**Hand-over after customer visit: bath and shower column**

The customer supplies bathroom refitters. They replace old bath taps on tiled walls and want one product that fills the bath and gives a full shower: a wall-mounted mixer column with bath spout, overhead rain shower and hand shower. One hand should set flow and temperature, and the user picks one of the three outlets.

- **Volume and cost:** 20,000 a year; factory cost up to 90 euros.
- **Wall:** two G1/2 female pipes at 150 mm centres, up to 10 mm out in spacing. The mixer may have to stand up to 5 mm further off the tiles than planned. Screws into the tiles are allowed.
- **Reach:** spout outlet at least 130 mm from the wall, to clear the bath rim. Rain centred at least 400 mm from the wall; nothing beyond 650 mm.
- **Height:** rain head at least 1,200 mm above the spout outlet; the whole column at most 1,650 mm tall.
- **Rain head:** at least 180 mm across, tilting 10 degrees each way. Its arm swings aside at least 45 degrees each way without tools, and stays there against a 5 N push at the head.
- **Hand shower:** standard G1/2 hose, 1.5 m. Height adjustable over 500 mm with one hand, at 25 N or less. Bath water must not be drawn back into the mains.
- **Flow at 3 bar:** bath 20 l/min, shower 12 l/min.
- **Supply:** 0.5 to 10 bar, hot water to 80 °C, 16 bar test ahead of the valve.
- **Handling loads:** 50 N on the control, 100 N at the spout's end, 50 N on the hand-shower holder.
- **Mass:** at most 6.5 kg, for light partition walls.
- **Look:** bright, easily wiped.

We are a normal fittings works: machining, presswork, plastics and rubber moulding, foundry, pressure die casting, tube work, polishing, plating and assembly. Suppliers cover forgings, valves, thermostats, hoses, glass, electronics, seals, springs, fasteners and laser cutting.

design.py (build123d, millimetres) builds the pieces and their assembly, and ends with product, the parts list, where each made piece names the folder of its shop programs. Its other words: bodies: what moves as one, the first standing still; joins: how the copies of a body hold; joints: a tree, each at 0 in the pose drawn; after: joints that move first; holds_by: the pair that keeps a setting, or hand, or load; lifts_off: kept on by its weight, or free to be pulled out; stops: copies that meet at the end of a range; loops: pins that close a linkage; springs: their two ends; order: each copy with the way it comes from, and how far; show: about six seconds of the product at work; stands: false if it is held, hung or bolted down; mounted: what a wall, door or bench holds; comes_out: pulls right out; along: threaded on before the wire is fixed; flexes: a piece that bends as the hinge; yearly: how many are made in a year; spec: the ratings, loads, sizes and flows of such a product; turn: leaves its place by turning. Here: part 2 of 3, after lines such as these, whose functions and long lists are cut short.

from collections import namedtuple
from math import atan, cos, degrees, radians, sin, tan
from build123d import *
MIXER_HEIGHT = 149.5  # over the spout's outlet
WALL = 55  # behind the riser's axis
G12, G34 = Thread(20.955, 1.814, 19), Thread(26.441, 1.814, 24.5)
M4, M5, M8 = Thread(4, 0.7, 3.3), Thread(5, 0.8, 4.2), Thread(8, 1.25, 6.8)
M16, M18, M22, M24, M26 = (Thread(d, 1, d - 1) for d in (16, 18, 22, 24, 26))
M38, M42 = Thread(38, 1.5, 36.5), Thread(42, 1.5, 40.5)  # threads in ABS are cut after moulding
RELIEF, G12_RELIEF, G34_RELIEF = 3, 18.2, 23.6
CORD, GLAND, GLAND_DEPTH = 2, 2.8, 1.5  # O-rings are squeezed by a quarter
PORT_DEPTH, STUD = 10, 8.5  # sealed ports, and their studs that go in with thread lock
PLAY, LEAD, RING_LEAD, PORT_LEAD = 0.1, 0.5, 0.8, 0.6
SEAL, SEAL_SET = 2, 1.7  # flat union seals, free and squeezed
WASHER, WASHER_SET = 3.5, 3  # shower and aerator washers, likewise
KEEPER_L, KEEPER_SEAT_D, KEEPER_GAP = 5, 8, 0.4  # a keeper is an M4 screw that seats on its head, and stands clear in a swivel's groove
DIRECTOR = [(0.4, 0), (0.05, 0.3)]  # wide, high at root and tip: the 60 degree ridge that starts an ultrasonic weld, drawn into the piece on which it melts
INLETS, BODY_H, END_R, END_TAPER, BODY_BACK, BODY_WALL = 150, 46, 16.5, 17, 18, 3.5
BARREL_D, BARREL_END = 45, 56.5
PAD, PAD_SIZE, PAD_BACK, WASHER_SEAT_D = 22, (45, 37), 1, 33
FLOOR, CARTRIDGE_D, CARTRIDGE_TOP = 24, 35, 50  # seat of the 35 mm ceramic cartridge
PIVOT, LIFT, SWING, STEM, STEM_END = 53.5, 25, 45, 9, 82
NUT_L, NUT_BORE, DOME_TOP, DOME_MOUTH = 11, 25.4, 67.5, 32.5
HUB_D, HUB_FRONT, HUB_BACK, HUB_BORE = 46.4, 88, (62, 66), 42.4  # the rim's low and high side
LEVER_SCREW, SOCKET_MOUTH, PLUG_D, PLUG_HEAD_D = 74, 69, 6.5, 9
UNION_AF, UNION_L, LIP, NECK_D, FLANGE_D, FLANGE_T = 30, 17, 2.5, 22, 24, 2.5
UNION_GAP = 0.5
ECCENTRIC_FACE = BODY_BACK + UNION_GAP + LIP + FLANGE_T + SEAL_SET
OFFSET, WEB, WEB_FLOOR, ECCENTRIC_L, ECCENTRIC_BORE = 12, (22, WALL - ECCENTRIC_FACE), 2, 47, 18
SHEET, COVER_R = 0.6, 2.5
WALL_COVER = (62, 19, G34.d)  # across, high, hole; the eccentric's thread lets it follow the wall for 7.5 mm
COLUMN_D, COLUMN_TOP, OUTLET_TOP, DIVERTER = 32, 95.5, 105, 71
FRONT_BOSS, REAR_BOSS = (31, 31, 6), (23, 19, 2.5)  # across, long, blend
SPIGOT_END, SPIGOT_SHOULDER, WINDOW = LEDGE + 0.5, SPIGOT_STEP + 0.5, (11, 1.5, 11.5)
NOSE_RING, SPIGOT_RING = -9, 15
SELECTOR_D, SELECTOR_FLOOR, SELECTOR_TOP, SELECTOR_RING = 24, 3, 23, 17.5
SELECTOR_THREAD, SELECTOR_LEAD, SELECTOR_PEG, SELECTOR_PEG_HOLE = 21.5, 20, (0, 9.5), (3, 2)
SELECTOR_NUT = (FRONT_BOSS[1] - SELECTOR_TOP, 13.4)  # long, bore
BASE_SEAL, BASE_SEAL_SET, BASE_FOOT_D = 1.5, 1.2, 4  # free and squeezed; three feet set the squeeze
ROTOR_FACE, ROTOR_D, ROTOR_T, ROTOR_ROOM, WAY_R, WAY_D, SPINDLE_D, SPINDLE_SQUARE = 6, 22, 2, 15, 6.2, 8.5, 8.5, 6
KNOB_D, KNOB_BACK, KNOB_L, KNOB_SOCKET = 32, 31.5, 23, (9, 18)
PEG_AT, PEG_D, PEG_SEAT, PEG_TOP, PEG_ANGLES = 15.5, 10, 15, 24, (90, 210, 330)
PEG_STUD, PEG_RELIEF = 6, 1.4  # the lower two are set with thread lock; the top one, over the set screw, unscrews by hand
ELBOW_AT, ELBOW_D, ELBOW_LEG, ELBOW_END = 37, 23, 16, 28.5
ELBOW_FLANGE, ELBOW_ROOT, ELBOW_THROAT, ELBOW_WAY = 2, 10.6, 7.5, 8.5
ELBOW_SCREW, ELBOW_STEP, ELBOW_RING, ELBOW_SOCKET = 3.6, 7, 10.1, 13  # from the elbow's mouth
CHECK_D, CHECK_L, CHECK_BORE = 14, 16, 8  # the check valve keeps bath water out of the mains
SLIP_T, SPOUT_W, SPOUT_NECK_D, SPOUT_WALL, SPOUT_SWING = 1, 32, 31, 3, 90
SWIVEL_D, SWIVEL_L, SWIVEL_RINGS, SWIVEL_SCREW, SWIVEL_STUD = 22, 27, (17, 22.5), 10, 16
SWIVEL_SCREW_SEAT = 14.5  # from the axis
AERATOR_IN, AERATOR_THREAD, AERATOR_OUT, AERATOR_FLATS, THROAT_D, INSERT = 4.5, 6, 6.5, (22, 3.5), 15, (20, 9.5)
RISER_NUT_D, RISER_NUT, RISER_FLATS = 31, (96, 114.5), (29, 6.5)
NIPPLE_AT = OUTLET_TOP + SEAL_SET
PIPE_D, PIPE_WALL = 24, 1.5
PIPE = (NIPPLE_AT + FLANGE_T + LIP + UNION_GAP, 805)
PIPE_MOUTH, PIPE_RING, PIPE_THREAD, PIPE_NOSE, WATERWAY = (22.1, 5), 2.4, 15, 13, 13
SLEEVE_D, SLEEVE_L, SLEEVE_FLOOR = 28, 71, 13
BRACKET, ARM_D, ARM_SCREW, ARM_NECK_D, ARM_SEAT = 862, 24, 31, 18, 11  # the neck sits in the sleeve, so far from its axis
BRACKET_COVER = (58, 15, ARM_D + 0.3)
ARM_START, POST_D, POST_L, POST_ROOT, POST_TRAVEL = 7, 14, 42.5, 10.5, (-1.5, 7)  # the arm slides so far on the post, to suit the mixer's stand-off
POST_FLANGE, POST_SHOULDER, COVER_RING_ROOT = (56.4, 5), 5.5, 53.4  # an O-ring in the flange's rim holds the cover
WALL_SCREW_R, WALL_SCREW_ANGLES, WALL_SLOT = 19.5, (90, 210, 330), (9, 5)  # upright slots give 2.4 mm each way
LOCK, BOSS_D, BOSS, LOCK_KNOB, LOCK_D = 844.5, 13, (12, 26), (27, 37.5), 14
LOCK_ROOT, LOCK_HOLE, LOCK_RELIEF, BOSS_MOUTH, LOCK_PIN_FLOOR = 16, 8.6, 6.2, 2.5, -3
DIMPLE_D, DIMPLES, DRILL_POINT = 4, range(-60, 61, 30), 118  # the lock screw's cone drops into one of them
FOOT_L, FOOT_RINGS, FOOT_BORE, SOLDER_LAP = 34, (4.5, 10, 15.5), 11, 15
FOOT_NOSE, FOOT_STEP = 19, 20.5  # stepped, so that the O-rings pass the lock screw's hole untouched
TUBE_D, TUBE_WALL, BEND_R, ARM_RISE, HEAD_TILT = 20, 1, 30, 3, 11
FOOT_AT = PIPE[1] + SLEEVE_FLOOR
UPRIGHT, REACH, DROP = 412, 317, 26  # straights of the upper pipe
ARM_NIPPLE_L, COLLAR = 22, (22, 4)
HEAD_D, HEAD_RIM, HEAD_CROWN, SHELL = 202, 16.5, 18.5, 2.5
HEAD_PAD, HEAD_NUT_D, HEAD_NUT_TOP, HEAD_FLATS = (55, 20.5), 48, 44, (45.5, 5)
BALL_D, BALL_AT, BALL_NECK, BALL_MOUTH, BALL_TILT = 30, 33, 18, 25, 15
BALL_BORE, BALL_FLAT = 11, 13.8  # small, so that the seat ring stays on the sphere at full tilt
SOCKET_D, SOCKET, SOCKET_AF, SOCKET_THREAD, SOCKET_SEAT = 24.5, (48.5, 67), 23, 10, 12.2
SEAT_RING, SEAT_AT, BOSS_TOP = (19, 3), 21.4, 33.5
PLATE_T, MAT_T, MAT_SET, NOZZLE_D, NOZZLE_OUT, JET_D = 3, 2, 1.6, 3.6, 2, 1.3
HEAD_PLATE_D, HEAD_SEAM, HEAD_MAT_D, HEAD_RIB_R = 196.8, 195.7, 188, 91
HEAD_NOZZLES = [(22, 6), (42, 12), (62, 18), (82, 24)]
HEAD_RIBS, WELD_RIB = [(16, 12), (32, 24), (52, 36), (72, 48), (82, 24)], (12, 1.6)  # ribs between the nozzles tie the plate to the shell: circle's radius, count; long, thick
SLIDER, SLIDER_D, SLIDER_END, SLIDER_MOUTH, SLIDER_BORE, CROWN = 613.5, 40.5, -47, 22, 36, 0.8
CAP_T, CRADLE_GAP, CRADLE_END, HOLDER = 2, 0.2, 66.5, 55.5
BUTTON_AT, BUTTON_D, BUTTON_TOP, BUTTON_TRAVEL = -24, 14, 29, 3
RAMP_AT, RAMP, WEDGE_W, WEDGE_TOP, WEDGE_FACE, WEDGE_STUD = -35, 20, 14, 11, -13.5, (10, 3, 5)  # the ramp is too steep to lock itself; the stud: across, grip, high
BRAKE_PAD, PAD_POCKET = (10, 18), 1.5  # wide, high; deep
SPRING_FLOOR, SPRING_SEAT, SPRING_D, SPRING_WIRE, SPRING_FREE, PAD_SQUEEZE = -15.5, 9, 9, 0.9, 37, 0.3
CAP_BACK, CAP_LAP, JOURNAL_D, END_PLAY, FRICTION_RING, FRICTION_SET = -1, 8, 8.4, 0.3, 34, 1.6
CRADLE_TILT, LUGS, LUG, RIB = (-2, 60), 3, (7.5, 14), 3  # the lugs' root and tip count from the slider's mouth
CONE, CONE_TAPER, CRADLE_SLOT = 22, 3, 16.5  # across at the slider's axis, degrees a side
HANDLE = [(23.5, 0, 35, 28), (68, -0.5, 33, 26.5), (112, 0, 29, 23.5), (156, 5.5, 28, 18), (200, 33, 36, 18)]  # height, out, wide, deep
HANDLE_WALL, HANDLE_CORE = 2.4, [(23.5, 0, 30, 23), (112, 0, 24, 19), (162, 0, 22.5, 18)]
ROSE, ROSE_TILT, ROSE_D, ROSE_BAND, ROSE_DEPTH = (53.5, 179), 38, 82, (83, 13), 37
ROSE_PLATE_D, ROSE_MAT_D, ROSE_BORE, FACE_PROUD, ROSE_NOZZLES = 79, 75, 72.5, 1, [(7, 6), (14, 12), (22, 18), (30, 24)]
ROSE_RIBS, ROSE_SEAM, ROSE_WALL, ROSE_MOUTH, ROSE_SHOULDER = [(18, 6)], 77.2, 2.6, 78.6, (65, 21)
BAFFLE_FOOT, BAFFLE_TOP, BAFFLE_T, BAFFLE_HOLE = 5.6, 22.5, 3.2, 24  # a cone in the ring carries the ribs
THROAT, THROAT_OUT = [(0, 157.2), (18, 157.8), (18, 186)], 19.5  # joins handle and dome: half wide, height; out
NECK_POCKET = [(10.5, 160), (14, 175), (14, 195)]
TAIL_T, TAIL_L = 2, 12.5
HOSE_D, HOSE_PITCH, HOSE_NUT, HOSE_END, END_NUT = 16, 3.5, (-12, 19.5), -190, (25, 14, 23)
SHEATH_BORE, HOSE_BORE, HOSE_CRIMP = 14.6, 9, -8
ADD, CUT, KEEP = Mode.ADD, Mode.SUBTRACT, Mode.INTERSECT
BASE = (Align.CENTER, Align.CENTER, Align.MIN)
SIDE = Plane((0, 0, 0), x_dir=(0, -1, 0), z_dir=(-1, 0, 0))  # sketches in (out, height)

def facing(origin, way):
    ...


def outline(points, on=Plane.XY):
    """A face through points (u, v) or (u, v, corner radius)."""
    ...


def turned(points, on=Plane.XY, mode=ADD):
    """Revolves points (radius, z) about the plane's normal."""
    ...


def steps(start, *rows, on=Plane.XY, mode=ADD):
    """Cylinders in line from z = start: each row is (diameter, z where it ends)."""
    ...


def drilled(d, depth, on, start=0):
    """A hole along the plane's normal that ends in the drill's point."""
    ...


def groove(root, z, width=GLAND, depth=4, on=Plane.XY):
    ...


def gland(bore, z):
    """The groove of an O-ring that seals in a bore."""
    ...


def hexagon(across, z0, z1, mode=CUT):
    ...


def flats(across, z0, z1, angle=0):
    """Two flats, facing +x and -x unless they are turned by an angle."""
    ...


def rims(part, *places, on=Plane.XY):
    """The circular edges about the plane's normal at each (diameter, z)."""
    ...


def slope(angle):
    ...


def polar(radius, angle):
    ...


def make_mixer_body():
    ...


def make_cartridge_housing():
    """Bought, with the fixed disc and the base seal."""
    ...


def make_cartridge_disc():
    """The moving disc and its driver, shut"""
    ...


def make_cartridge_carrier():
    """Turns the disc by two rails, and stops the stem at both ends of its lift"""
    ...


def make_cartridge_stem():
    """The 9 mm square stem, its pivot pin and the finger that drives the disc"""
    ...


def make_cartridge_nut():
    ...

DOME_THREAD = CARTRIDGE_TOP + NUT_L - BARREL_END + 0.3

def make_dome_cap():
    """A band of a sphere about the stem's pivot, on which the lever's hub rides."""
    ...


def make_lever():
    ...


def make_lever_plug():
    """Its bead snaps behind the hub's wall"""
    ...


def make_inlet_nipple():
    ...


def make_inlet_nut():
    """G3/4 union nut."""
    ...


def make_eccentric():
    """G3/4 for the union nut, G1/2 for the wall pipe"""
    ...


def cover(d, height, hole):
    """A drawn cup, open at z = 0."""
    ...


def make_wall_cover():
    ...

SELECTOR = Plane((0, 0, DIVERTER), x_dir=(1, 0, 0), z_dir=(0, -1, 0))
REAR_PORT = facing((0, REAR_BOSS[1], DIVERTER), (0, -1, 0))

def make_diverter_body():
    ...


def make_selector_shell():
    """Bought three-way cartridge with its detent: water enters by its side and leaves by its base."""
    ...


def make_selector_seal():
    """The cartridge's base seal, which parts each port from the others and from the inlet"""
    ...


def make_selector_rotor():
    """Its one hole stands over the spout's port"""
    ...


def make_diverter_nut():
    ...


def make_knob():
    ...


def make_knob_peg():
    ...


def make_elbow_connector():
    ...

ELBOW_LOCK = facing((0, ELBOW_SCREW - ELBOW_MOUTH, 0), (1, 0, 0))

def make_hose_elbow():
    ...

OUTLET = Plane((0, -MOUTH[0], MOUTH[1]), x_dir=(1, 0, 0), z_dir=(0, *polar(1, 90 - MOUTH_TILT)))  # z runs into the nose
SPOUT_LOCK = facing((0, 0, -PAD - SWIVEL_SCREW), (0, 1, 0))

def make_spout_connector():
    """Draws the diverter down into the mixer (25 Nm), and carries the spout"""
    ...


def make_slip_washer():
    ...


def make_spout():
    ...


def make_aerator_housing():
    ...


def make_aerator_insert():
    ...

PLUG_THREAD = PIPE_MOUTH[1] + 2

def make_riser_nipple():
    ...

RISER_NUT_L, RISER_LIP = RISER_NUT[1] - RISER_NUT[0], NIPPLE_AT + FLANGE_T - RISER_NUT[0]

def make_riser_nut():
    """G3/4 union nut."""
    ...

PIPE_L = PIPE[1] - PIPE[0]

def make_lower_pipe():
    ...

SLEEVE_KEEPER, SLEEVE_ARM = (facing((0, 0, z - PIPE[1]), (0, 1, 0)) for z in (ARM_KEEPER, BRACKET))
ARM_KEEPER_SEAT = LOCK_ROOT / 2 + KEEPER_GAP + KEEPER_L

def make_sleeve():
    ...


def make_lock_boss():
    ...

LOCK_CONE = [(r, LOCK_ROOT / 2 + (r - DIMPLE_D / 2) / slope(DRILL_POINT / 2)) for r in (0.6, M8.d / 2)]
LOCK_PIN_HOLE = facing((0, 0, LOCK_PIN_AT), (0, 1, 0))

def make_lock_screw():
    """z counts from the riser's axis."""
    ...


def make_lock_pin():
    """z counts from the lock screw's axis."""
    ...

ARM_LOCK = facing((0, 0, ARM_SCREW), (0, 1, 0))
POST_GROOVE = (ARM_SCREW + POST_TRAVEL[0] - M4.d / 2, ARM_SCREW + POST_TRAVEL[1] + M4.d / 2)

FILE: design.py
def make_bracket_arm():
    """z counts from the wall, y is up."""
    shoulder = WALL - SLEEVE_D / 2
    with BuildPart() as arm:
        steps(ARM_START, (ARM_D, shoulder), (ARM_NECK_D, WALL - ARM_SEAT))
        steps(ARM_START, (POST_D + 2 * PLAY, WALL), mode=CUT)
        chamfer(rims(arm, (POST_D + 2 * PLAY, ARM_START), (ARM_D, ARM_START), (ARM_D, shoulder)), LEAD)
        steps(0, (M4.d, ARM_D), on=ARM_LOCK, mode=CUT)
    return arm.part

def post_casting(stock=0):
    (d, t), r = POST_FLANGE, POST_D / 2 + stock
    with BuildPart() as post:
        turned([(3.4, 0), (d / 2, 0), (d / 2 - 0.1, t), (POST_D / 2 + 1, t), (POST_D / 2 + 1, POST_SHOULDER), (r + stock, POST_SHOULDER), (r, POST_L), (2.5, POST_L)])
        with BuildSketch():
            with Locations(*[polar(WALL_SCREW_R, angle) for angle in WALL_SCREW_ANGLES]):
                SlotOverall(*WALL_SLOT, rotation=90)
        extrude(amount=t, taper=-2, mode=CUT)
    return post.part


def make_wall_post():
    """"""
    with BuildPart() as post:
        add(post_casting())
        chamfer(rims(post, (POST_D, POST_L)), LEAD)
        groove(POST_ROOT, sum(POST_GROOVE) / 2, POST_GROOVE[1] - POST_GROOVE[0])
        groove(COVER_RING_ROOT, POST_FLANGE[1] / 2)
    return post.part


def make_bracket_cover():
    return cover(*BRACKET_COVER)


LAP_D = TUBE_D - 2 * TUBE_WALL - PLAY


def dimples():
    """Planes on the floor of the foot's groove that face its axis."""
    return [facing((*polar(LOCK_ROOT / 2, angle), LOCK - FOOT_AT), (*polar(-1, angle), 0)) for angle in DIMPLES]


def foot_blank():
    with BuildPart() as foot:
        steps(0, (FOOT_NOSE, FOOT_STEP), (TUBE_D, FOOT_L), (LAP_D, FOOT_L + SOLDER_LAP))
        chamfer(rims(foot, (FOOT_NOSE, 0), (LAP_D, FOOT_L + SOLDER_LAP)), LEAD)
        for z in FOOT_RINGS:
            gland(FOOT_NOSE, z)
        groove(LOCK_ROOT, LOCK - FOOT_AT, LOCK_HOLE)
        steps(0, (FOOT_BORE, FOOT_L + SOLDER_LAP), mode=CUT)
    return foot.part


def make_pipe_foot():
    """"""
    with BuildPart() as foot:
        add(foot_blank())
        for on in dimples():
            drilled(DIMPLE_D, 0, on, start=-1)
    return foot.part


BENDS = (90 - ARM_RISE, 90 + ARM_RISE - HEAD_TILT)


def arm_path():
    with BuildLine(SIDE) as path:
        line = Line((0, 0), (0, UPRIGHT))
        for angle, length in zip(BENDS, (REACH, DROP)):
            bend = JernArc(line @ 1, line % 1, BEND_R, -angle)
            line = Line(bend @ 1, bend @ 1 + bend % 1 * length)
    return path.wire()


def make_upper_pipe():
    with BuildPart() as pipe:
        with BuildSketch():
            Circle(TUBE_D / 2)
            Circle(TUBE_D / 2 - TUBE_WALL, mode=CUT)
        sweep(path=arm_path())
    return pipe.part


def make_arm_nipple():
    """G1/2 for the rain head; z runs with the water."""
    with BuildPart() as nipple:
        steps(-SOLDER_LAP, (LAP_D, 0), COLLAR, (G12_RELIEF, COLLAR[1] + RELIEF), (G12.d, ARM_NIPPLE_L))
        chamfer(rims(nipple, (LAP_D, -SOLDER_LAP), (COLLAR[0], 0)), LEAD)
        chamfer(rims(nipple, (G12.d, ARM_NIPPLE_L)), 1, 0.4, reference=nipple.faces().sort_by(Axis.Z)[-1])
        steps(-SOLDER_LAP, (WATERWAY - 1, ARM_NIPPLE_L), mode=CUT)
    return nipple.part


# ---------------------------------------------------------------- rain head

def make_ball():
    """G1/2 socket, and the ball on which the head tilts."""
    low, top = SOCKET
    with BuildPart() as ball:
        with Locations((0, 0, BALL_AT)):
            Sphere(BALL_D / 2)
        steps(BALL_AT, (BALL_NECK, low), (SOCKET_D, top))
        steps(BALL_AT - BALL_D / 2, (BALL_D, BALL_AT - BALL_FLAT), (BALL_BORE, top - SOCKET_SEAT), (G12.core, top - SOCKET_THREAD), (G12.d, top), mode=CUT)
        flats(SOCKET_AF, low, top)
    return ball.part


HEAD_NUT_THREAD = BOSS_TOP + 1


def make_head_nut():
    r, low, roof = HEAD_NUT_D / 2, HEAD_PAD[1], HEAD_NUT_TOP - 5
    with BuildPart() as nut:
        turned([(0, low), (r + 0.2, low), (r - 0.2, HEAD_NUT_TOP, 0.8), (0, HEAD_NUT_TOP)])
        turned([(0, low), (M42.d / 2, low), (M42.d / 2, HEAD_NUT_THREAD), (M42.core / 2, HEAD_NUT_THREAD), (M42.core / 2, HEAD_NUT_THREAD + 3),
                (M42.core / 2 - 0.1, roof + 1.5), (BALL_MOUTH / 2 + 3.2, roof + 1.5), (BALL_MOUTH / 2 + 3, roof), (BALL_MOUTH / 2, roof), (BALL_MOUTH / 2, HEAD_NUT_TOP), (0, HEAD_NUT_TOP)], mode=CUT)
        with Locations((0, 0, BALL_AT)):
            Sphere(BALL_D / 2, mode=CUT)
        for way in (1, -1):
            flat = [(way * HEAD_FLATS[0] / 2, HEAD_NUT_TOP - HEAD_FLATS[1]), (way * (HEAD_FLATS[0] / 2 - 0.1), HEAD_NUT_TOP), (way * 30, HEAD_NUT_TOP), (way * 30, HEAD_NUT_TOP - HEAD_FLATS[1])]
            extrude(outline(flat, Plane.XZ), r, both=True, mode=CUT)
    return nut.part


def rib_places(rings, turn=0):
    """Each rib lies along its x: radial, or turned by that angle."""
    return [Rot(0, 0, (k + 0.5) * 360 / count) * Pos(radius, 0) * Rot(0, 0, turn) for radius, count in rings for k in range(count)]


def weld_ribs(places, top, on=Plane.XY):
    """They pass through the mat and are welded to the face plate"""
    with BuildSketch(on) as tips:
        with Locations(*places):
            Rectangle(*WELD_RIB)
    extrude(tips.sketch, top, taper=-0.6)


def director(width, depth, z):
    """An energy director along an oval, on the face at z"""
    outer, inner = (oval_loft([(z + rise, 0, width + way * w, depth + way * w) for w, rise in DIRECTOR]) for way in (1, -1))
    add(outer - inner)


HEAD_TIES, ROSE_TIES = rib_places(HEAD_RIBS), rib_places(ROSE_RIBS, 90)

def make_head_shell():
    r, (pad_d, pad_top), step = HEAD_D / 2, HEAD_PAD, HEAD_PLATE_D / 2 + 0.3
    pocket, seat = SEAT_RING[0] / 2 + SEAT_RING[1], SEAT_AT - SEAT_RING[1] / 2 + 0.1
    with BuildPart() as shell:
        turned([(9, seat), (pocket, seat), (pocket + 0.1, seat + 4), (pocket + 2, seat + 4), (pocket + 2.1, pad_top),  # pocket of the seat ring
                (M42.d / 2 - 3.5, pad_top), (M42.d / 2 - 3.2, BOSS_TOP), (M42.d / 2 - 1, BOSS_TOP), (M42.d / 2, BOSS_TOP - 1), (M42.d / 2, pad_top + RELIEF),
                (M42.d / 2 - 1.1, pad_top + RELIEF), (M42.d / 2 - 1.1, pad_top), (pad_d / 2 - 0.5, pad_top, 1), (pad_d / 2, HEAD_CROWN),
                (r - 0.3, HEAD_RIM, 1), (r, 0), (step, 0), (step, PLATE_T), (step - 1.5, PLATE_T), (step - 1.7, HEAD_RIM - SHELL, 0.6),
                (HEAD_RIB_R + 1, HEAD_RIM - SHELL + 0.2), (HEAD_RIB_R + 0.7, PLATE_T + MAT_SET), (HEAD_RIB_R - 0.7, PLATE_T + MAT_SET),  # presses the mat
                (HEAD_RIB_R - 1, HEAD_RIM - SHELL + 0.3), (pad_d / 2, HEAD_CROWN - SHELL), (pad_d / 2 - 4, seat - SHELL), (9, seat - SHELL)])
        for radius, count in HEAD_RIBS:
            crown = HEAD_CROWN - (HEAD_CROWN - HEAD_RIM) * radius / r
            weld_ribs(rib_places([(radius, count)]), crown - PLATE_T - 0.3, Plane.XY.offset(PLATE_T))
    return shell.part


def nozzles(rings):
    return [polar(radius, k * 360 / count) for radius, count in rings for k in range(count)]


def face_plate(d, rings, seam, ribs):
    """Its back has an energy director round the rim, and one under each rib."""
    ridge = outline([(way * w / 2, PLATE_T + rise) for way in (1, -1) for w, rise in DIRECTOR[::way]], Plane.YZ)
    with BuildPart() as plate:
        with BuildSketch():
            Circle(d / 2)
            with Locations(*nozzles(rings)):
                Circle(NOZZLE_D / 2 + PLAY, mode=CUT)
        extrude(amount=PLATE_T)
        director(seam, seam, PLATE_T)
        extrude([place * ridge.face() for place in ribs], WELD_RIB[0] / 2 - 0.5, both=True)
    return plate.part


def nozzle_mat(d, rings, ribs):
    with BuildPart() as mat:
        steps(PLATE_T, (d, PLATE_T + MAT_T))
        with Locations(*[(x, y, -NOZZLE_OUT) for x, y in nozzles(rings)]):
            Cylinder(NOZZLE_D / 2, NOZZLE_OUT + PLATE_T, align=BASE)
            Cylinder(JET_D / 2, NOZZLE_OUT + PLATE_T + MAT_T, align=BASE, mode=CUT)
        with Locations(Pos(0, 0, PLATE_T)), Locations(*ribs):  # slots that grip the ribs
            Box(*[side - 0.2 for side in WELD_RIB], MAT_T, align=BASE, mode=CUT)
    return mat.part


def make_head_plate():
    return face_plate(HEAD_PLATE_D, HEAD_NOZZLES, HEAD_SEAM, HEAD_TIES)


def make_head_mat():
    return nozzle_mat(HEAD_MAT_D, HEAD_NOZZLES, HEAD_TIES)


# ---------------------------------------------------------------- slider

ALONG = Plane.YZ  # z along the slider's axis
SLIDER_FLOOR = SLIDER_END + SHELL


def crowned_barrel(mouth, end):
    """The slider's or cradle's skin, with a slightly domed end."""
    way, r = 1 if end > mouth else -1, SLIDER_D / 2
    turned([(0, mouth), (r, mouth), (r, end - way * CROWN, 0.8), (0, end)], ALONG)


def slider_room():
    """What the side core leaves: ramps for the wedge and a floor for the spring"""
    with BuildPart() as room:
        turned([(0, SLIDER_FLOOR), (SLIDER_BORE / 2 - 0.8, SLIDER_FLOOR + CROWN, 1), (SLIDER_BORE / 2, SLIDER_MOUTH), (0, SLIDER_MOUTH)], ALONG)
        with BuildPart(mode=CUT):
            with BuildSketch(ALONG.offset(SLIDER_FLOOR - 1)):
                with GridLocations(WEDGE_W - 4, 0, 2, 1):
                    Rectangle(2.2, SLIDER_D)
            extrude(amount=16, taper=1)
            split(bisect_by=facing((RAMP_AT, 0, 0), (-1, 0, slope(RAMP))))
        floor = [(SLIDER_FLOOR - 1, SPRING_FLOOR + 0.2), (WEDGE_FACE - 1, SPRING_FLOOR - 0.1), (WEDGE_FACE - 1, -20), (SLIDER_FLOOR - 1, -20)]
        extrude(outline(floor, Plane.XZ), SLIDER_D, both=True, mode=CUT)
    return room.part


def make_slider_body():
    r, flare = PIPE_D / 2 + 0.05, 22 * slope(0.6)
    with BuildPart() as body:
        crowned_barrel(SLIDER_MOUTH, SLIDER_END)
        add(slider_room(), mode=CUT)
        turned([(0, -22), (r + flare, -22), (r, 0), (r + flare, 22), (0, 22)], mode=CUT)
        turned([(0, WEDGE_TOP), (BUTTON_D / 2 + 0.9, WEDGE_TOP), (BUTTON_D / 2 + 1.1, 22), (0, 22)], Plane((BUTTON_AT - 0.3, 0, 0)), CUT)
    return body.part


def make_slider_cap():
    """Its spigot carries the friction ring, and ends in lugs that stop the cradle's ribs"""
    r, hole, spigot, (root, tip) = SLIDER_BORE / 2 - PLAY, JOURNAL_D / 2 + 0.2, FRICTION_RING / 2, LUG
    swept = [Vector(radius, way * RIB / 2).rotate(Axis.Z, tilt) for way, tilt in zip((-1, 1), CRADLE_TILT) for radius in (10, 24)[::-way]]
    with BuildPart() as cap:
        turned([(hole, CAP_BACK), (r - 2, CAP_BACK), (r - 1.9, -CAP_LAP), (r - 0.15, -CAP_LAP), (r, 0), (SLIDER_D / 2, 0), (SLIDER_D / 2, CAP_T),
                (spigot, CAP_T), (spigot - 0.12, tip), (spigot - SHELL + 0.12, tip), (spigot - SHELL, CAP_T), (hole, CAP_T)])
        with BuildSketch(Plane.XY.offset(root)):
            with PolarLocations(0, LUGS):
                Polygon(*swept, align=None)
        extrude(amount=tip - root, taper=-0.6, mode=CUT)
    return cap.part


WEDGE_LOW = SPRING_FLOOR + 0.13 + BUTTON_TRAVEL * cos(radians(RAMP))


def wedge_block(wall, top, front=WEDGE_FACE):
    """Leans on the ramps at its back, and has a degree of draft elsewhere."""
    with BuildPart() as block:
        for z in (WEDGE_LOW, top):
            back, lean = RAMP_AT + z * slope(RAMP) + wall, wall + (z - WEDGE_LOW) * slope(1)
            with BuildSketch(Plane.XY.offset(z)):
                with Locations(((back + front - lean) / 2, 0)):
                    RectangleRounded(front - lean - back, WEDGE_W - 2 * lean, 0.8)
        loft()
    return block.part


def pad_block(length=6):
    with BuildPart() as block:
        with BuildSketch(ALONG.offset(WEDGE_FACE - PAD_POCKET)):
            RectangleRounded(*BRAKE_PAD, 1)
        extrude(amount=length)
    return block.part


def make_wedge():
    """"""
    (d, grip, height), middle = WEDGE_STUD, Plane((BUTTON_AT, 0, 0))
    with BuildPart() as wedge:
        add(wedge_block(0, WEDGE_TOP))
        add(wedge_block(1.8, SPRING_SEAT, WEDGE_FACE - 1), mode=CUT)
        add(pad_block(), mode=CUT)
        turned([(d / 2 - 1.8, WEDGE_TOP), (d / 2, WEDGE_TOP), (d / 2, WEDGE_TOP + grip), (d / 2 - LEAD, WEDGE_TOP + height), (d / 2 - 1.6, WEDGE_TOP + height)], middle)
    return wedge.part


def make_brake_pad():
    """It lies in the wedge's pocket, where the pipe shuts it in"""
    with BuildPart() as pad:
        add(pad_block())
        with Locations((PAD_SQUEEZE, 0, 0)):
            Cylinder(PIPE_D / 2, 20, mode=CUT)
    return pad.part


def make_button():
    r, bore, grip = BUTTON_D / 2, (WEDGE_STUD[0] - 0.09) / 2, WEDGE_STUD[1]
    with BuildPart() as button:
        turned([(bore, WEDGE_TOP), (r, WEDGE_TOP), (r - 0.3, BUTTON_TOP, 0.8), (0, BUTTON_TOP), (0, BUTTON_TOP - 2), (bore - 0.3, BUTTON_TOP - 2, 0.5), (bore, WEDGE_TOP + grip)])
    return button.part


def make_slider_spring():
    """"""
    return washer(SPRING_D, SPRING_D - 2 * SPRING_WIRE, SPRING_SEAT - SPRING_FLOOR)


CRADLE_MOUTH = SLIDER_MOUTH + CAP_T + CRADLE_GAP
RING_SEAT = SLIDER_MOUTH + CAP_T + GLAND
JOURNAL_END = SLIDER_MOUTH + CAP_BACK - END_PLAY


def cradle_room():
    """What the side core leaves round the pivot's journal"""
    web, r, end = CONE / 2 + 2.2, FRICTION_RING / 2, CRADLE_END - 2.8
    floor, seat, ribs = HOLDER - web, r + FRICTION_SET, SLIDER_MOUTH + LUG[0] + 0.5
    with BuildPart() as room:
        turned([(0, JOURNAL_END), (seat + LEAD, JOURNAL_END), (seat + LEAD, CRADLE_MOUTH), (seat, CRADLE_MOUTH + LEAD), (seat, RING_SEAT), (r + 0.7, RING_SEAT), (r + 0.3, end), (0, end)], ALONG)
        extrude(outline([(floor, -web + 0.3, web - 1), (CRADLE_END, -web), (CRADLE_END, web), (floor, web - 0.3, web - 1)]), SLIDER_D, both=True, mode=CUT)
        with BuildSketch(Plane.XZ):  # blunts the core's edges beside the web
            for way in (1, -1):
                add(outline([(floor, way * (r + 1)), (HOLDER - 4, way * 10), (CRADLE_END, way * 9.8), (CRADLE_END, way * (r + 1))]))
        extrude(amount=SLIDER_D, both=True, mode=CUT)
        turned([(1.7, JOURNAL_END), (JOURNAL_D / 2, JOURNAL_END), (JOURNAL_D / 2 + 0.3, floor + 2), (0, floor + 2), (0, floor - 0.5), (1.45, floor - 0.5)], ALONG, CUT)
        with BuildSketch(ALONG.offset(ribs)):  # ribs that meet the cap's lugs
            with PolarLocations(10.7, LUGS):
                Rectangle(14.6, RIB - 0.04)
        extrude(amount=end - ribs, taper=-0.6, mode=CUT)
    return room.part


def make_cradle():
    flare = 22 * slope(CONE_TAPER)
    with BuildPart() as cradle:
        crowned_barrel(CRADLE_MOUTH, CRADLE_END)
        steps(JOURNAL_END, (JOURNAL_D + 1, CRADLE_MOUTH), on=ALONG)
        add(cradle_room(), mode=CUT)
        turned([(0, -22), (CONE / 2 + flare, -22), (CONE / 2, 0), (CONE / 2 + flare, 22), (0, 22)], Plane((HOLDER, 0, 0)), CUT)
        slot = [(way * (CRADLE_SLOT / 2 + abs(z) * slope(1)), way * z) for way in (1, -1) for z in (-22, 0, 22)]
        extrude(outline(slot, ALONG.offset(HOLDER)), 20, dir=(1, 0, 0), mode=CUT)
    return cradle.part


# ---------------------------------------------------------------- hand shower

ROSE_FACE = Plane((0, -ROSE[0], ROSE[1]), x_dir=(1, 0, 0), z_dir=(0, *polar(1, ROSE_TILT)))  # z runs into the head


def oval_loft(rows, wall=0):
    with BuildPart() as form:
        for z, out, width, depth in rows:
            with BuildSketch(Plane((0, -out, z))):
                Ellipse(width / 2 - wall, depth / 2 - wall * (1 + out / 100))
        loft()
    return form.part


def dome(rim_d, rim_z, top, *below):
    """A spherical cap on a base of points (radius, z), about the rose's axis."""
    rise, base = top - rim_z, [*below, (rim_d / 2, rim_z)]
    with BuildSketch(Plane.XZ) as section:
        with BuildLine():
            Polyline((0, top), (0, base[0][1]), *base)
            RadiusArc((0, top), (rim_d / 2, rim_z), (rim_d**2 / 4 + rise**2) / (2 * rise))
        make_face()
    revolve(ROSE_FACE * section.sketch, Axis(ROSE_FACE.origin, ROSE_FACE.z_dir))


def neck_room(wall=HANDLE_WALL):
    """All that lies in front of the handle's back wall."""
    return oval_loft([(z, out + 8, width, depth + 16) for z, out, width, depth in HANDLE[1:]], wall)


def both_sides(half, out):
    return outline(half + [(-x, z) for x, z in half[::-1] if x], Plane.XZ.offset(out))


def handle_room():
    """What the handle's core leaves. It is straight, so the neck's front is thick"""
    with BuildPart() as room:
        add(oval_loft(HANDLE_CORE[1:]))
        add(neck_room(), mode=KEEP)
        add(oval_loft(HANDLE_CORE[:2]))
    return room.part


def rose_room():
    """What the head's core leaves. It draws straight to the front, and its pocket meets the handle's core"""
    with BuildPart() as room:
        extrude(both_sides(NECK_POCKET, 30), -40, taper=1)
        add(neck_room(), mode=KEEP)
        dome(*ROSE_SHOULDER, ROSE_DEPTH - ROSE_WALL, (ROSE_MOUTH / 2, ROSE_BAND[1]))
    return room.part


def make_hand_shower_body():
    """The handle and the head's dome are one moulding."""
    with BuildPart() as body:
        extrude(both_sides(THROAT, THROAT_OUT), -THROAT_OUT)
        add(neck_room(0.3), mode=KEEP)
        dome(*ROSE_BAND, ROSE_DEPTH)
        add(oval_loft(HANDLE))
        add(rose_room(), mode=CUT)
        add(handle_room(), mode=CUT)
    return body.part


def make_hand_shower_ring():
    """Seats the face and the mat."""
    plate, mat, bore, seat = ROSE_PLATE_D / 2 + 0.2, ROSE_MAT_D / 2 + 0.2, ROSE_BORE / 2, PLATE_T - FACE_PROUD
    (d, back), lip, hole = ROSE_BAND, ROSE_MOUTH / 2 - PLAY, BAFFLE_HOLE / 2
    with BuildPart() as ring:
        weld_ribs(ROSE_TIES, BAFFLE_TOP, Plane.XY.offset(seat))
        turned([(0, BAFFLE_TOP), (hole + 1, BAFFLE_TOP), (bore + 1, BAFFLE_FOOT), (bore, ROSE_DEPTH), (0, ROSE_DEPTH)], mode=CUT)
        turned([(hole, BAFFLE_TOP), (bore, BAFFLE_FOOT), (bore, seat + MAT_SET), (mat, seat + MAT_SET), (mat, seat), (plate, seat), (plate, 0),
                (ROSE_D / 2, 0), (d / 2, back), (lip, back), (lip - 0.9, back + 1), (lip - 1.4, back + 1),
                (lip - 1.5, BAFFLE_FOOT + BAFFLE_T), (bore, BAFFLE_FOOT + BAFFLE_T), (hole + 0.1, BAFFLE_TOP + BAFFLE_T)])
        director(*[(d + ROSE_MOUTH) / 2] * 2, back)
    return ring.part


TAIL_AT = HANDLE[0][0] - TAIL_T


def make_hand_shower_tail():
    """G1/2 for the hose. Its flange lies flat on the handle's end, and its spigot centres it."""
    _, _, width, depth = HANDLE[0]
    _, _, bore_w, bore_d = HANDLE_CORE[0]
    spigot = [(TAIL_T, 0, bore_w, bore_d), (TAIL_T + 5, 0, bore_w - 0.4, bore_d - 0.3)]
    with BuildPart() as tail:
        add(oval_loft([(0, 0, width - 0.2, depth - 0.2), (TAIL_T, 0, width, depth)]))
        director(width - HANDLE_WALL, depth - HANDLE_WALL, TAIL_T)
        add(oval_loft(spigot, PLAY / 2))
        add(oval_loft([(TAIL_T + 0.5, 0, bore_w - 1, bore_d - 1), spigot[1]], 1.8), mode=CUT)
        steps(-TAIL_L, (G12.d, -RELIEF), (G12_RELIEF, 0))
        chamfer(rims(tail, (G12.d, -TAIL_L)), 1)
        turned([(0, -TAIL_L), (WATERWAY / 2 - 0.3, -TAIL_L), (WATERWAY / 2, TAIL_T + 1), (0, TAIL_T + 1)], mode=CUT)
    return tail.part


def make_hand_shower_face():
    return face_plate(ROSE_PLATE_D, ROSE_NOZZLES, ROSE_SEAM, ROSE_TIES)


def make_hand_shower_mat():
    return nozzle_mat(ROSE_MAT_D, ROSE_NOZZLES, ROSE_TIES)


HOSE_SEAT = TAIL_AT - TAIL_L - WASHER_SET


def make_hose_cone():
    """The hose's conical G1/2 nut, and the insert on which it turns, drawn as one"""
    low, top = HOSE_NUT
    with BuildPart() as nut:
        turned([(0, low), (CONE / 2 + low * slope(CONE_TAPER), low), (CONE / 2 + top * slope(CONE_TAPER), top), (0, top)])
        steps(low, (HOSE_D - 1, HOSE_CRIMP), (HOSE_BORE, HOSE_SEAT), (G12.core, HOSE_SEAT + 2), (G12.d, top), mode=CUT)
    return nut.part


def make_hose():
    """The sheath and its free G1/2 nut, which goes on the elbow in service."""
    d, height, across = END_NUT
    top, r = HOSE_END + height, HOSE_D / 2
    count = round((HOSE_NUT[0] - top) / HOSE_PITCH)
    pitch = (HOSE_NUT[0] - top) / count
    ribs = [(r - dip, top + (k + part) * pitch) for k in range(count) for dip, part in ((0.5, 0), (0, 0.2), (0, 0.8))]
    with BuildPart() as hose:
        turned([(0, HOSE_END), (d / 2 - 0.5, HOSE_END), (d / 2 + 0.4, HOSE_END + 2), (d / 2 + 0.4, top - 4), (r + 1, top), (0, top)])
        hexagon(across, HOSE_END, top, KEEP)
        turned([(0, top), *ribs, (r - 0.5, HOSE_NUT[0]), (r - 0.5, HOSE_CRIMP), (0, HOSE_CRIMP)])
        steps(HOSE_END, (G12.d, HOSE_END + 9), (SHEATH_BORE, HOSE_CRIMP), mode=CUT)
    return hose.part


# ---------------------------------------------------------------- standard parts

def washer(outside, bore, thickness):
    with BuildPart() as part:
        steps(0, (outside, thickness))
        steps(0, (bore, thickness), mode=CUT)
    return part.part


def o_ring(bore, cord=CORD):
    with BuildPart() as ring:
        Torus((bore + cord) / 2, cord / 2)
    return ring.part


def set_screw(thread, length):
    with BuildPart() as screw:
        steps(-length, (thread.d, 0))
        chamfer(rims(screw, (thread.d, -length)), 0.12 * thread.d)
        hexagon(thread.d / 2, -0.39 * length, 0)
    return screw.part


def button_screw(length):
    with BuildPart() as screw:
        turned([(0, -length), (1.55, -length), (2, 0.48 - length), (2, 0), (3.8, 0), (3.8, 0.4), (3, 1.5), (1.55, 2.2), (0, 2.2)])
        hexagon(2.5, 0.9, 2.2)
    return screw.part


def tapping_screw(length):
    with BuildPart() as screw:
        turned([(0, -length), (2.1, 3.4 - length), (2.1, 0), (4, 0), (4, 3.2, 1.5), (0, 3.2)])
    return screw.part


# ---------------------------------------------------------------- places

MIXER = Pos(0, 0, MIXER_HEIGHT)
OUT, IN, DOWN, RIGHT = Rot(90, 0, 0), Rot(-90, 0, 0), Rot(180, 0, 0), Location(Plane.YZ)
CARTRIDGE = MIXER * OUT
UNIONS = [MIXER * Pos(x, 0, 0) * IN for x in (-INLETS / 2, INLETS / 2)]
KNOB = MIXER * Location(SELECTOR)
ELBOW_SEAT = MIXER * Pos(0, REAR_BOSS[1], DIVERTER) * IN
ELBOW = MIXER * Pos(0, ELBOW_AT, DIVERTER)
SWIVEL = MIXER * Pos(0, 0, -PAD) * DOWN
AERATOR = MIXER * Location(OUTLET)
POST = MIXER * Pos(0, WALL, BRACKET) * OUT
LOCKER = MIXER * Pos(0, 0, LOCK) * RIGHT
UPPER = MIXER * Pos(0, 0, FOOT_AT + FOOT_L)
ARM_TIP = UPPER * Pos(arm_path() @ 1) * Rot(-HEAD_TILT, 0, 0)
HEAD = ARM_TIP * Pos(0, 0, SOCKET_SEAT - WASHER_SET - ARM_NIPPLE_L - SOCKET[1])
CARRIAGE = MIXER * Pos(0, 0, SLIDER)
HAND = CARRIAGE * Pos(HOLDER, 0, 0)
SPRAY = HAND * Location(ROSE_FACE) * Pos(0, 0, -FACE_PROUD)


def up(z):
    return Pos(0, 0, z)


def spot(place, x=0, y=0, z=0):
    return [round(v, 3) for v in (place * Pos(x, y, z)).position]


def way(place, sign=1):
    return [round(sign * v, 5) for v in Plane(place).z_dir]


if __name__ == "__main__":
    nipple, union_nut, eccentric, wall_cover, peg = make_inlet_nipple(), make_inlet_nut(), make_eccentric(), make_wall_cover(), make_knob_peg()
    union_seal, shower_washer, wall_screw = washer(FLANGE_D, 15, SEAL), washer(18.5, 11, WASHER), tapping_screw(38)

    long_screw, keeper = set_screw(M4, 6), button_screw(KEEPER_L)
    assembly = Compound(children=[
        MIXER * make_mixer_body(),  # Mixer body-1
        *[at * up(BODY_BACK) * nipple for at in UNIONS],  # Inlet nipple
        *[at * up(BODY_BACK - GLAND / 2) * o_ring(16) for at in UNIONS],  # Inlet O-ring
        *[at * up(BODY_BACK + UNION_GAP) * union_nut for at in UNIONS],  # Inlet nut
        *[at * up(ECCENTRIC_FACE - (SEAL + SEAL_SET) / 2) * union_seal for at in UNIONS],  # Union seal
        *[at * up(ECCENTRIC_FACE) * eccentric for at in UNIONS],  # Eccentric
        *[at * up(WALL) * DOWN * wall_cover for at in UNIONS],  # Wall cover
        CARTRIDGE * make_cartridge_housing(),  # Cartridge housing-1
        CARTRIDGE * make_cartridge_carrier(),  # Cartridge carrier-1
        CARTRIDGE * make_cartridge_stem(),  # Cartridge stem-1
        CARTRIDGE * make_cartridge_disc(),  # Cartridge disc-1
        CARTRIDGE * up(CARTRIDGE_TOP) * make_cartridge_nut(),  # Cartridge nut-1
        CARTRIDGE * up(BARREL_END) * make_dome_cap(),  # Dome cap-1
        CARTRIDGE * make_lever(),  # Lever-1
        MIXER * Pos(0, -LEVER_SCREW, -STEM / 2 - 6) * DOWN * set_screw(M5, 6),  # Lever screw-1
        MIXER * Pos(0, -LEVER_SCREW, -HUB_D / 2 + 0.15) * DOWN * make_lever_plug(),  # Lever plug-1
        MIXER * make_diverter_body(),  # Diverter body-1
        MIXER * up(SPIGOT_RING) * o_ring(22),  # Spigot O-ring-1
        MIXER * up(NOSE_RING) * o_ring(20),  # Nose O-ring-1
        KNOB * make_selector_shell(),  # Selector shell-1
        KNOB * make_selector_rotor(),  # Selector rotor-1
        KNOB * up(SELECTOR_FLOOR + BASE_SEAL_SET / 2) * make_selector_seal(),  # Selector seal-1
        KNOB * up(SELECTOR_RING) * o_ring(21),  # Selector O-ring-1
        KNOB * up(SELECTOR_TOP) * make_diverter_nut(),  # Diverter nut-1
        KNOB * up(KNOB_BACK) * make_knob(),  # Knob-1
        KNOB * Pos(0, SPINDLE_SQUARE / 2 + 5, KNOB_BACK + PEG_AT) * IN * set_screw(M4, 5),  # Set screw-1
        *[KNOB * up(KNOB_BACK + PEG_AT) * Rot(0, 0, a) * RIGHT * up(PEG_SEAT) * peg for a in PEG_ANGLES],  # Knob peg
        ELBOW_SEAT * make_elbow_connector(),  # Elbow connector-1
        *[at * up(-GLAND / 2) * o_ring(14) for at in (ELBOW_SEAT, SWIVEL)],  # Connector O-ring
        ELBOW_SEAT * up(ELBOW_FLANGE + ELBOW_RING) * o_ring(10),  # Elbow O-ring-1
        ELBOW * make_hose_elbow(),  # Hose elbow-1
        ELBOW * up(-ELBOW_END) * washer(CHECK_D + 0.09, CHECK_BORE, CHECK_L),  # Check valve-1
        ELBOW * Location(ELBOW_LOCK) * up(ELBOW_ROOT / 2 + 6) * long_screw,  # Elbow screw-1
        SWIVEL * make_spout_connector(),  # Spout connector-1
        *[SWIVEL * up(z) * o_ring(18) for z in SWIVEL_RINGS],  # Spout O-ring
        MIXER * up(-PAD - SLIP_T) * make_slip_washer(),  # Slip washer-1
        MIXER * make_spout(),  # Spout-1
        MIXER * Location(SPOUT_LOCK) * up(SWIVEL_SCREW_SEAT) * keeper,  # Spout screw-1
        AERATOR * make_aerator_housing(),  # Aerator housing-1
        AERATOR * up(AERATOR_IN) * make_aerator_insert(),  # Aerator insert-1
        AERATOR * up(AERATOR_IN - 0.25) * washer(22, THROAT_D, WASHER),  # Aerator seal-1
        MIXER * up(NIPPLE_AT - (SEAL + SEAL_SET) / 2) * union_seal,  # Union seal-3
        MIXER * up(NIPPLE_AT) * make_riser_nipple(),  # Riser nipple-1
        MIXER * up(RISER_NUT[0]) * make_riser_nut(),  # Riser nut-1
        MIXER * up(PIPE[0]) * make_lower_pipe(),  # Lower pipe-1
        *[MIXER * up(z) * o_ring(19) for z in (PIPE[0] + PIPE_RING, PIPE[1] - PIPE_RING)],  # Pipe O-ring
        MIXER * up(PIPE[1]) * make_sleeve(),  # Sleeve-1
        LOCKER * up(BOSS[0]) * make_lock_boss(),  # Lock boss-1
        LOCKER * make_lock_screw(),  # Lock screw-1
        LOCKER * Location(LOCK_PIN_HOLE) * make_lock_pin(),  # Lock pin-1
        POST * make_bracket_arm(),  # Bracket arm-1
        POST * Location(ARM_LOCK) * up(POST_ROOT / 2 + 6) * long_screw,  # Bracket screw-1
        POST * make_wall_post(),  # Wall post-1
        POST * up(POST_FLANGE[1] / 2) * o_ring(53),  # Cover O-ring-1
        POST * make_bracket_cover(),  # Bracket cover-1
        *[POST * Pos(*polar(WALL_SCREW_R, a), POST_FLANGE[1]) * wall_screw for a in WALL_SCREW_ANGLES],  # Wall screw
        MIXER * up(FOOT_AT) * make_pipe_foot(),  # Pipe foot-1
        *[MIXER * up(FOOT_AT + z) * o_ring(16) for z in FOOT_RINGS],  # Foot O-ring
        MIXER * up(PIPE[1]) * Location(SLEEVE_KEEPER) * up(ARM_KEEPER_SEAT) * keeper,  # Keeper screw-1
        UPPER * make_upper_pipe(),  # Upper pipe-1
        ARM_TIP * DOWN * make_arm_nipple(),  # Arm nipple-1
        HEAD * up(SOCKET[1] - SOCKET_SEAT - 0.25) * shower_washer,  # Shower washer-1
        HEAD * make_ball(),  # Ball-1
        HEAD * up(SEAT_AT) * o_ring(*SEAT_RING),  # Seat ring-1
        HEAD * make_head_nut(),  # Head nut-1
        HEAD * make_head_shell(),  # Head shell-1
        HEAD * make_head_mat(),  # Head mat-1
        HEAD * make_head_plate(),  # Head plate-1
        CARRIAGE * make_slider_body(),  # Slider body-1
        CARRIAGE * make_wedge(),  # Wedge-1
        CARRIAGE * make_brake_pad(),  # Brake pad-1
        CARRIAGE * Pos(BUTTON_AT, 0, 0) * make_button(),  # Button-1
        CARRIAGE * Pos(BUTTON_AT, 0, SPRING_FLOOR) * make_slider_spring(),  # Slider spring-1
        CARRIAGE * RIGHT * up(SLIDER_MOUTH) * make_slider_cap(),  # Slider cap-1
        CARRIAGE * make_cradle(),  # Cradle-1
        CARRIAGE * RIGHT * up(RING_SEAT - GLAND / 2) * o_ring(FRICTION_RING),  # Friction ring-1
        CARRIAGE * RIGHT * up(JOURNAL_END - 1) * washer(12, 4.3, 1),  # Pivot washer-1
        CARRIAGE * RIGHT * up(JOURNAL_END - 1) * DOWN * tapping_screw(16),  # Pivot screw-1
        HAND * make_hand_shower_body(),  # Hand shower body-1
        HAND * Location(ROSE_FACE) * make_hand_shower_ring(),  # Hand shower ring-1
        HAND * up(TAIL_AT) * make_hand_shower_tail(),  # Hand shower tail-1
        SPRAY * make_hand_shower_mat(),  # Hand shower mat-1
        SPRAY * make_hand_shower_face(),  # Hand shower face-1
        HAND * up(HOSE_SEAT - 0.25) * shower_washer,  # Shower washer-2
        HAND * make_hose_cone(),  # Hose cone-1
        HAND * make_hose(),  # Hose-1
    ])


# ---------------------------------------------------------------- product

def thread_of(is_male, thread, z0, z1, on):
    ends = [spot(Location(on), z=z) for z in (z0, z1)]
    return {"male": is_male, "d": thread.d, "pitch": thread.pitch, "from": ends[0], "to": ends[1]}


def male(thread, z0, z1, on=Plane.XY):
    return thread_of(True, thread, z0, z1, on)


def female(thread, z0, z1, on=Plane.XY):
    return thread_of(False, thread, z0, z1, on)


def made(name, material, finish, *threads, **more):
    return {name: {"folder": name.lower().replace(" ", "_"), "material": material, "finish": finish, **({"threads": list(threads)} if threads else {}), **more}}


def bought(names, what, finish=None, material=None, **more):
    return {name: {"bought": what, **({"finish": finish, "material": material} if finish else {}), **more} for name in names.split(", ")}


def ring(name, bore, cord=CORD):
    return bought(name, f"ORING {bore}x{cord}", "black rubber", "rubber EPDM")


def put(copies, side=None, travel=30, **more):
    return {"put": copies.split(", "), **({"from": side, "travel": travel} if side else {}), **more}


def copies(name, count):
    return [f"{name}-{k + 1}" for k in range(count)]


BRASS, CAST, TUBE, STAINLESS = "brass CW617N", "brass CC754S", "brass C260", "stainless steel 304"
UP, BELOW, FRONT, BEHIND, LEFT_SIDE, RIGHT_SIDE = [0, 0, 1], [0, 0, -1], [0, -1, 0], [0, 1, 0], [-1, 0, 0], [1, 0, 0]
MIXING = "ceramic mixing cartridge 35 mm, 9 mm square stem"
SELECTING = "three-way ceramic diverter cartridge 24 mm with detent"
HOSE = "shower hose 1.5 m, stainless sheath, G1/2 nuts"
FLOW_IN = [spot(at, y=OFFSET, z=ECCENTRIC_FACE + ECCENTRIC_L - 2) for at in UNIONS]
IN_RISER = spot(MIXER, z=PIPE[0] + 30)

product = {
    "name": "Wall-mounted bath and shower mixer column",
    "yearly": 20000,
    "pieces": {
        **made("Mixer body", CAST, "chrome", female(M38, BARREL_END, CARTRIDGE_TOP - 0.5, Plane.XZ),
               *[female(M18, GLAND, PORT_DEPTH, facing((x, BODY_BACK, 0), FRONT)) for x in (-INLETS / 2, INLETS / 2)]),
        **made("Inlet nipple", BRASS, "brass", male(M18, -STUD, -GLAND)),
        **made("Inlet nut", BRASS, "chrome", female(G34, UNION_L, LIP + RELIEF)),
        **made("Eccentric", BRASS, "brass", male(G34, 0, WEB[0] - RELIEF), male(G12, ECCENTRIC_L, WEB[1] + RELIEF, Plane((0, OFFSET, 0)))),
        **made("Wall cover", STAINLESS, "chrome", female(G34, WALL_COVER[1], WALL_COVER[1] - SHEET)),
        **made("Cartridge nut", BRASS, "brass", male(M38, 0, NUT_L)),
        **made("Dome cap", BRASS, "chrome", female(M38, 0, DOME_THREAD)),
        **made("Lever", "zinc", "chrome"),
        **made("Lever plug", "TPE", "grey plastic"),
        **made("Diverter body", CAST, "chrome", male(G34, OUTLET_TOP, COLUMN_TOP + RELIEF), female(M16, SPIGOT_END, SPIGOT_END + PORT_DEPTH),
               female(M26, FRONT_BOSS[1], SELECTOR_THREAD, SELECTOR), female(M16, GLAND, PORT_DEPTH, REAR_PORT)),
        **made("Diverter nut", BRASS, "brass", male(M26, 0, SELECTOR_NUT[0])),
        **made("Knob", "zinc", "chrome", *[female(M4, PEG_SEAT, PEG_SEAT - PEG_STUD, facing((0, 0, PEG_AT), (*polar(1, a), 0))) for a in PEG_ANGLES]),
        **made("Knob peg", BRASS, "chrome", male(M4, -PEG_STUD, -PEG_RELIEF)),
        **made("Elbow connector", BRASS, "chrome", male(M16, -STUD, -GLAND)),
        **made("Hose elbow", BRASS, "chrome", male(G12, -ELBOW_END, -ELBOW_LEG - RELIEF)),
        **made("Spout connector", BRASS, "brass", male(M16, -SWIVEL_STUD, -GLAND)),
        **made("Slip washer", "acetal (POM)", "grey plastic"),
        **made("Spout", CAST, "chrome", female(M24, 0, AERATOR_THREAD, OUTLET)),
        **made("Aerator housing", BRASS, "chrome", male(M24, AERATOR_IN, -0.5)),
        **made("Riser nipple", BRASS, "brass", male(M22, PIPE_NOSE, PLUG_THREAD, Plane.XY.offset(PIPE[0] - NIPPLE_AT))),
        **made("Riser nut", BRASS, "chrome", female(G34, 0, RISER_LIP - RELIEF)),
        **made("Lower pipe", TUBE, "chrome", female(M22, PIPE_MOUTH[1], PIPE_THREAD), female(M22, PIPE_L - PIPE_MOUTH[1], PIPE_L - PIPE_THREAD)),
        **made("Sleeve", BRASS, "chrome", male(M22, -PIPE_NOSE, -PLUG_THREAD)),
        **made("Lock boss", BRASS, "chrome", female(M8, BOSS[1] - BOSS[0], BOSS_MOUTH)),
        **made("Lock screw", BRASS, "chrome", male(M8, LOCK_CONE[1][1], LOCK_KNOB[0] - RELIEF)),
        **made("Lock pin", BRASS, "chrome"),
        **made("Bracket arm", BRASS, "chrome"),
        **made("Wall post", "zinc", "chrome"),
        **made("Bracket cover", STAINLESS, "chrome"),
        **made("Pipe foot", BRASS, "chrome"),
        **made("Upper pipe", TUBE, "chrome"),
        **made("Arm nipple", BRASS, "chrome", male(G12, ARM_NIPPLE_L, COLLAR[1] + RELIEF)),
        **made("Ball", BRASS, "chrome", female(G12, SOCKET[1], SOCKET[1] - SOCKET_THREAD)),
        **made("Head nut", "ABS", "chrome", female(M42, HEAD_PAD[1], HEAD_NUT_THREAD)),
        **made("Head shell", "ABS", "chrome", male(M42, BOSS_TOP, HEAD_PAD[1] + RELIEF)),
        **made("Head plate", "ABS", "light grey plastic"),
        **made("Head mat", "silicone", "grey rubber"),
        **made("Slider body", "ABS", "chrome"),
        **made("Slider cap", "ABS", "light grey plastic"),
        **made("Wedge", "acetal (POM)", "light grey plastic"),
        **made("Brake pad", "rubber EPDM", "black rubber"),
        **made("Button", "ABS", "chrome"),
        **made("Slider spring", STAINLESS, "stainless steel"),
        **made("Cradle", "ABS", "chrome"),
        **made("Hand shower body", "ABS", "chrome"),
        **made("Hand shower ring", "ABS", "chrome"),
        **made("Hand shower tail", "ABS", "chrome", male(G12, -TAIL_L, -RELIEF)),

        **made("Hand shower face", "ABS", "light grey plastic"),
        **made("Hand shower mat", "silicone", "grey rubber"),
        **bought("Cartridge housing, Cartridge carrier, Cartridge stem", MIXING, "blue plastic", "PPS-GF40"),
        **bought("Cartridge disc", MIXING, "white plastic", "ceramic"),
        **bought("Selector shell, Selector rotor", SELECTING, "brass", "brass"),
        **bought("Selector seal", SELECTING, "black rubber", "rubber EPDM"),
        **bought("Aerator insert", "aerator insert for M24 x 1", "grey plastic", "acetal (POM)"),
        **bought("Check valve", "check valve cartridge 14 x 16 with O-ring, EN 13959", "white plastic", "acetal (POM)"),
        **bought("Aerator seal", "flat seal 22 x 15 x 3.5", "black rubber", "rubber EPDM"),
        **bought("Union seal", "flat seal for G3/4, 24 x 15 x 2", "black rubber", "rubber EPDM"),
        **bought("Shower washer", "flat seal for G1/2, 18.5 x 11 x 3.5", "black rubber", "rubber EPDM"),
        **bought("Hose cone", HOSE, "chrome", "brass", threads=[female(G12, HOSE_NUT[1], HOSE_SEAT + 2)]),
        **bought("Hose", HOSE, "stainless steel", STAINLESS, flexible=True, grams=40),  # of the length drawn; the whole hose has 280
        **ring("Inlet O-ring", 16), **ring("Spigot O-ring", 22), **ring("Nose O-ring", 20), **ring("Selector O-ring", 21), **ring("Connector O-ring", 14),
        **ring("Elbow O-ring", 10), **ring("Spout O-ring", 18), **ring("Pipe O-ring", 19), **ring("Foot O-ring", 16),
        **ring("Seat ring", *SEAT_RING), **ring("Friction ring", FRICTION_RING), **ring("Cover O-ring", 53),
        **bought("Lever screw", "ISO4026 M5x6", "stainless steel", STAINLESS),
        **bought("Set screw", "ISO4026 M4x5", "stainless steel", STAINLESS),
        **bought("Elbow screw, Bracket screw", "ISO4026 M4x6", "stainless steel", STAINLESS),
        **bought("Spout screw, Keeper screw", "ISO7380 M4x5", "stainless steel", STAINLESS),
        **bought("Wall screw", "TAPPING 4.2x38", "stainless steel", STAINLESS),  # in 6 x 30 wall plugs, which are left out
        **bought("Pivot screw", "TAPPING 4.2x16", "stainless steel", STAINLESS),
        **bought("Pivot washer", "washer ISO 7093, 4.3 x 12 x 1", "stainless steel", STAINLESS),
    },
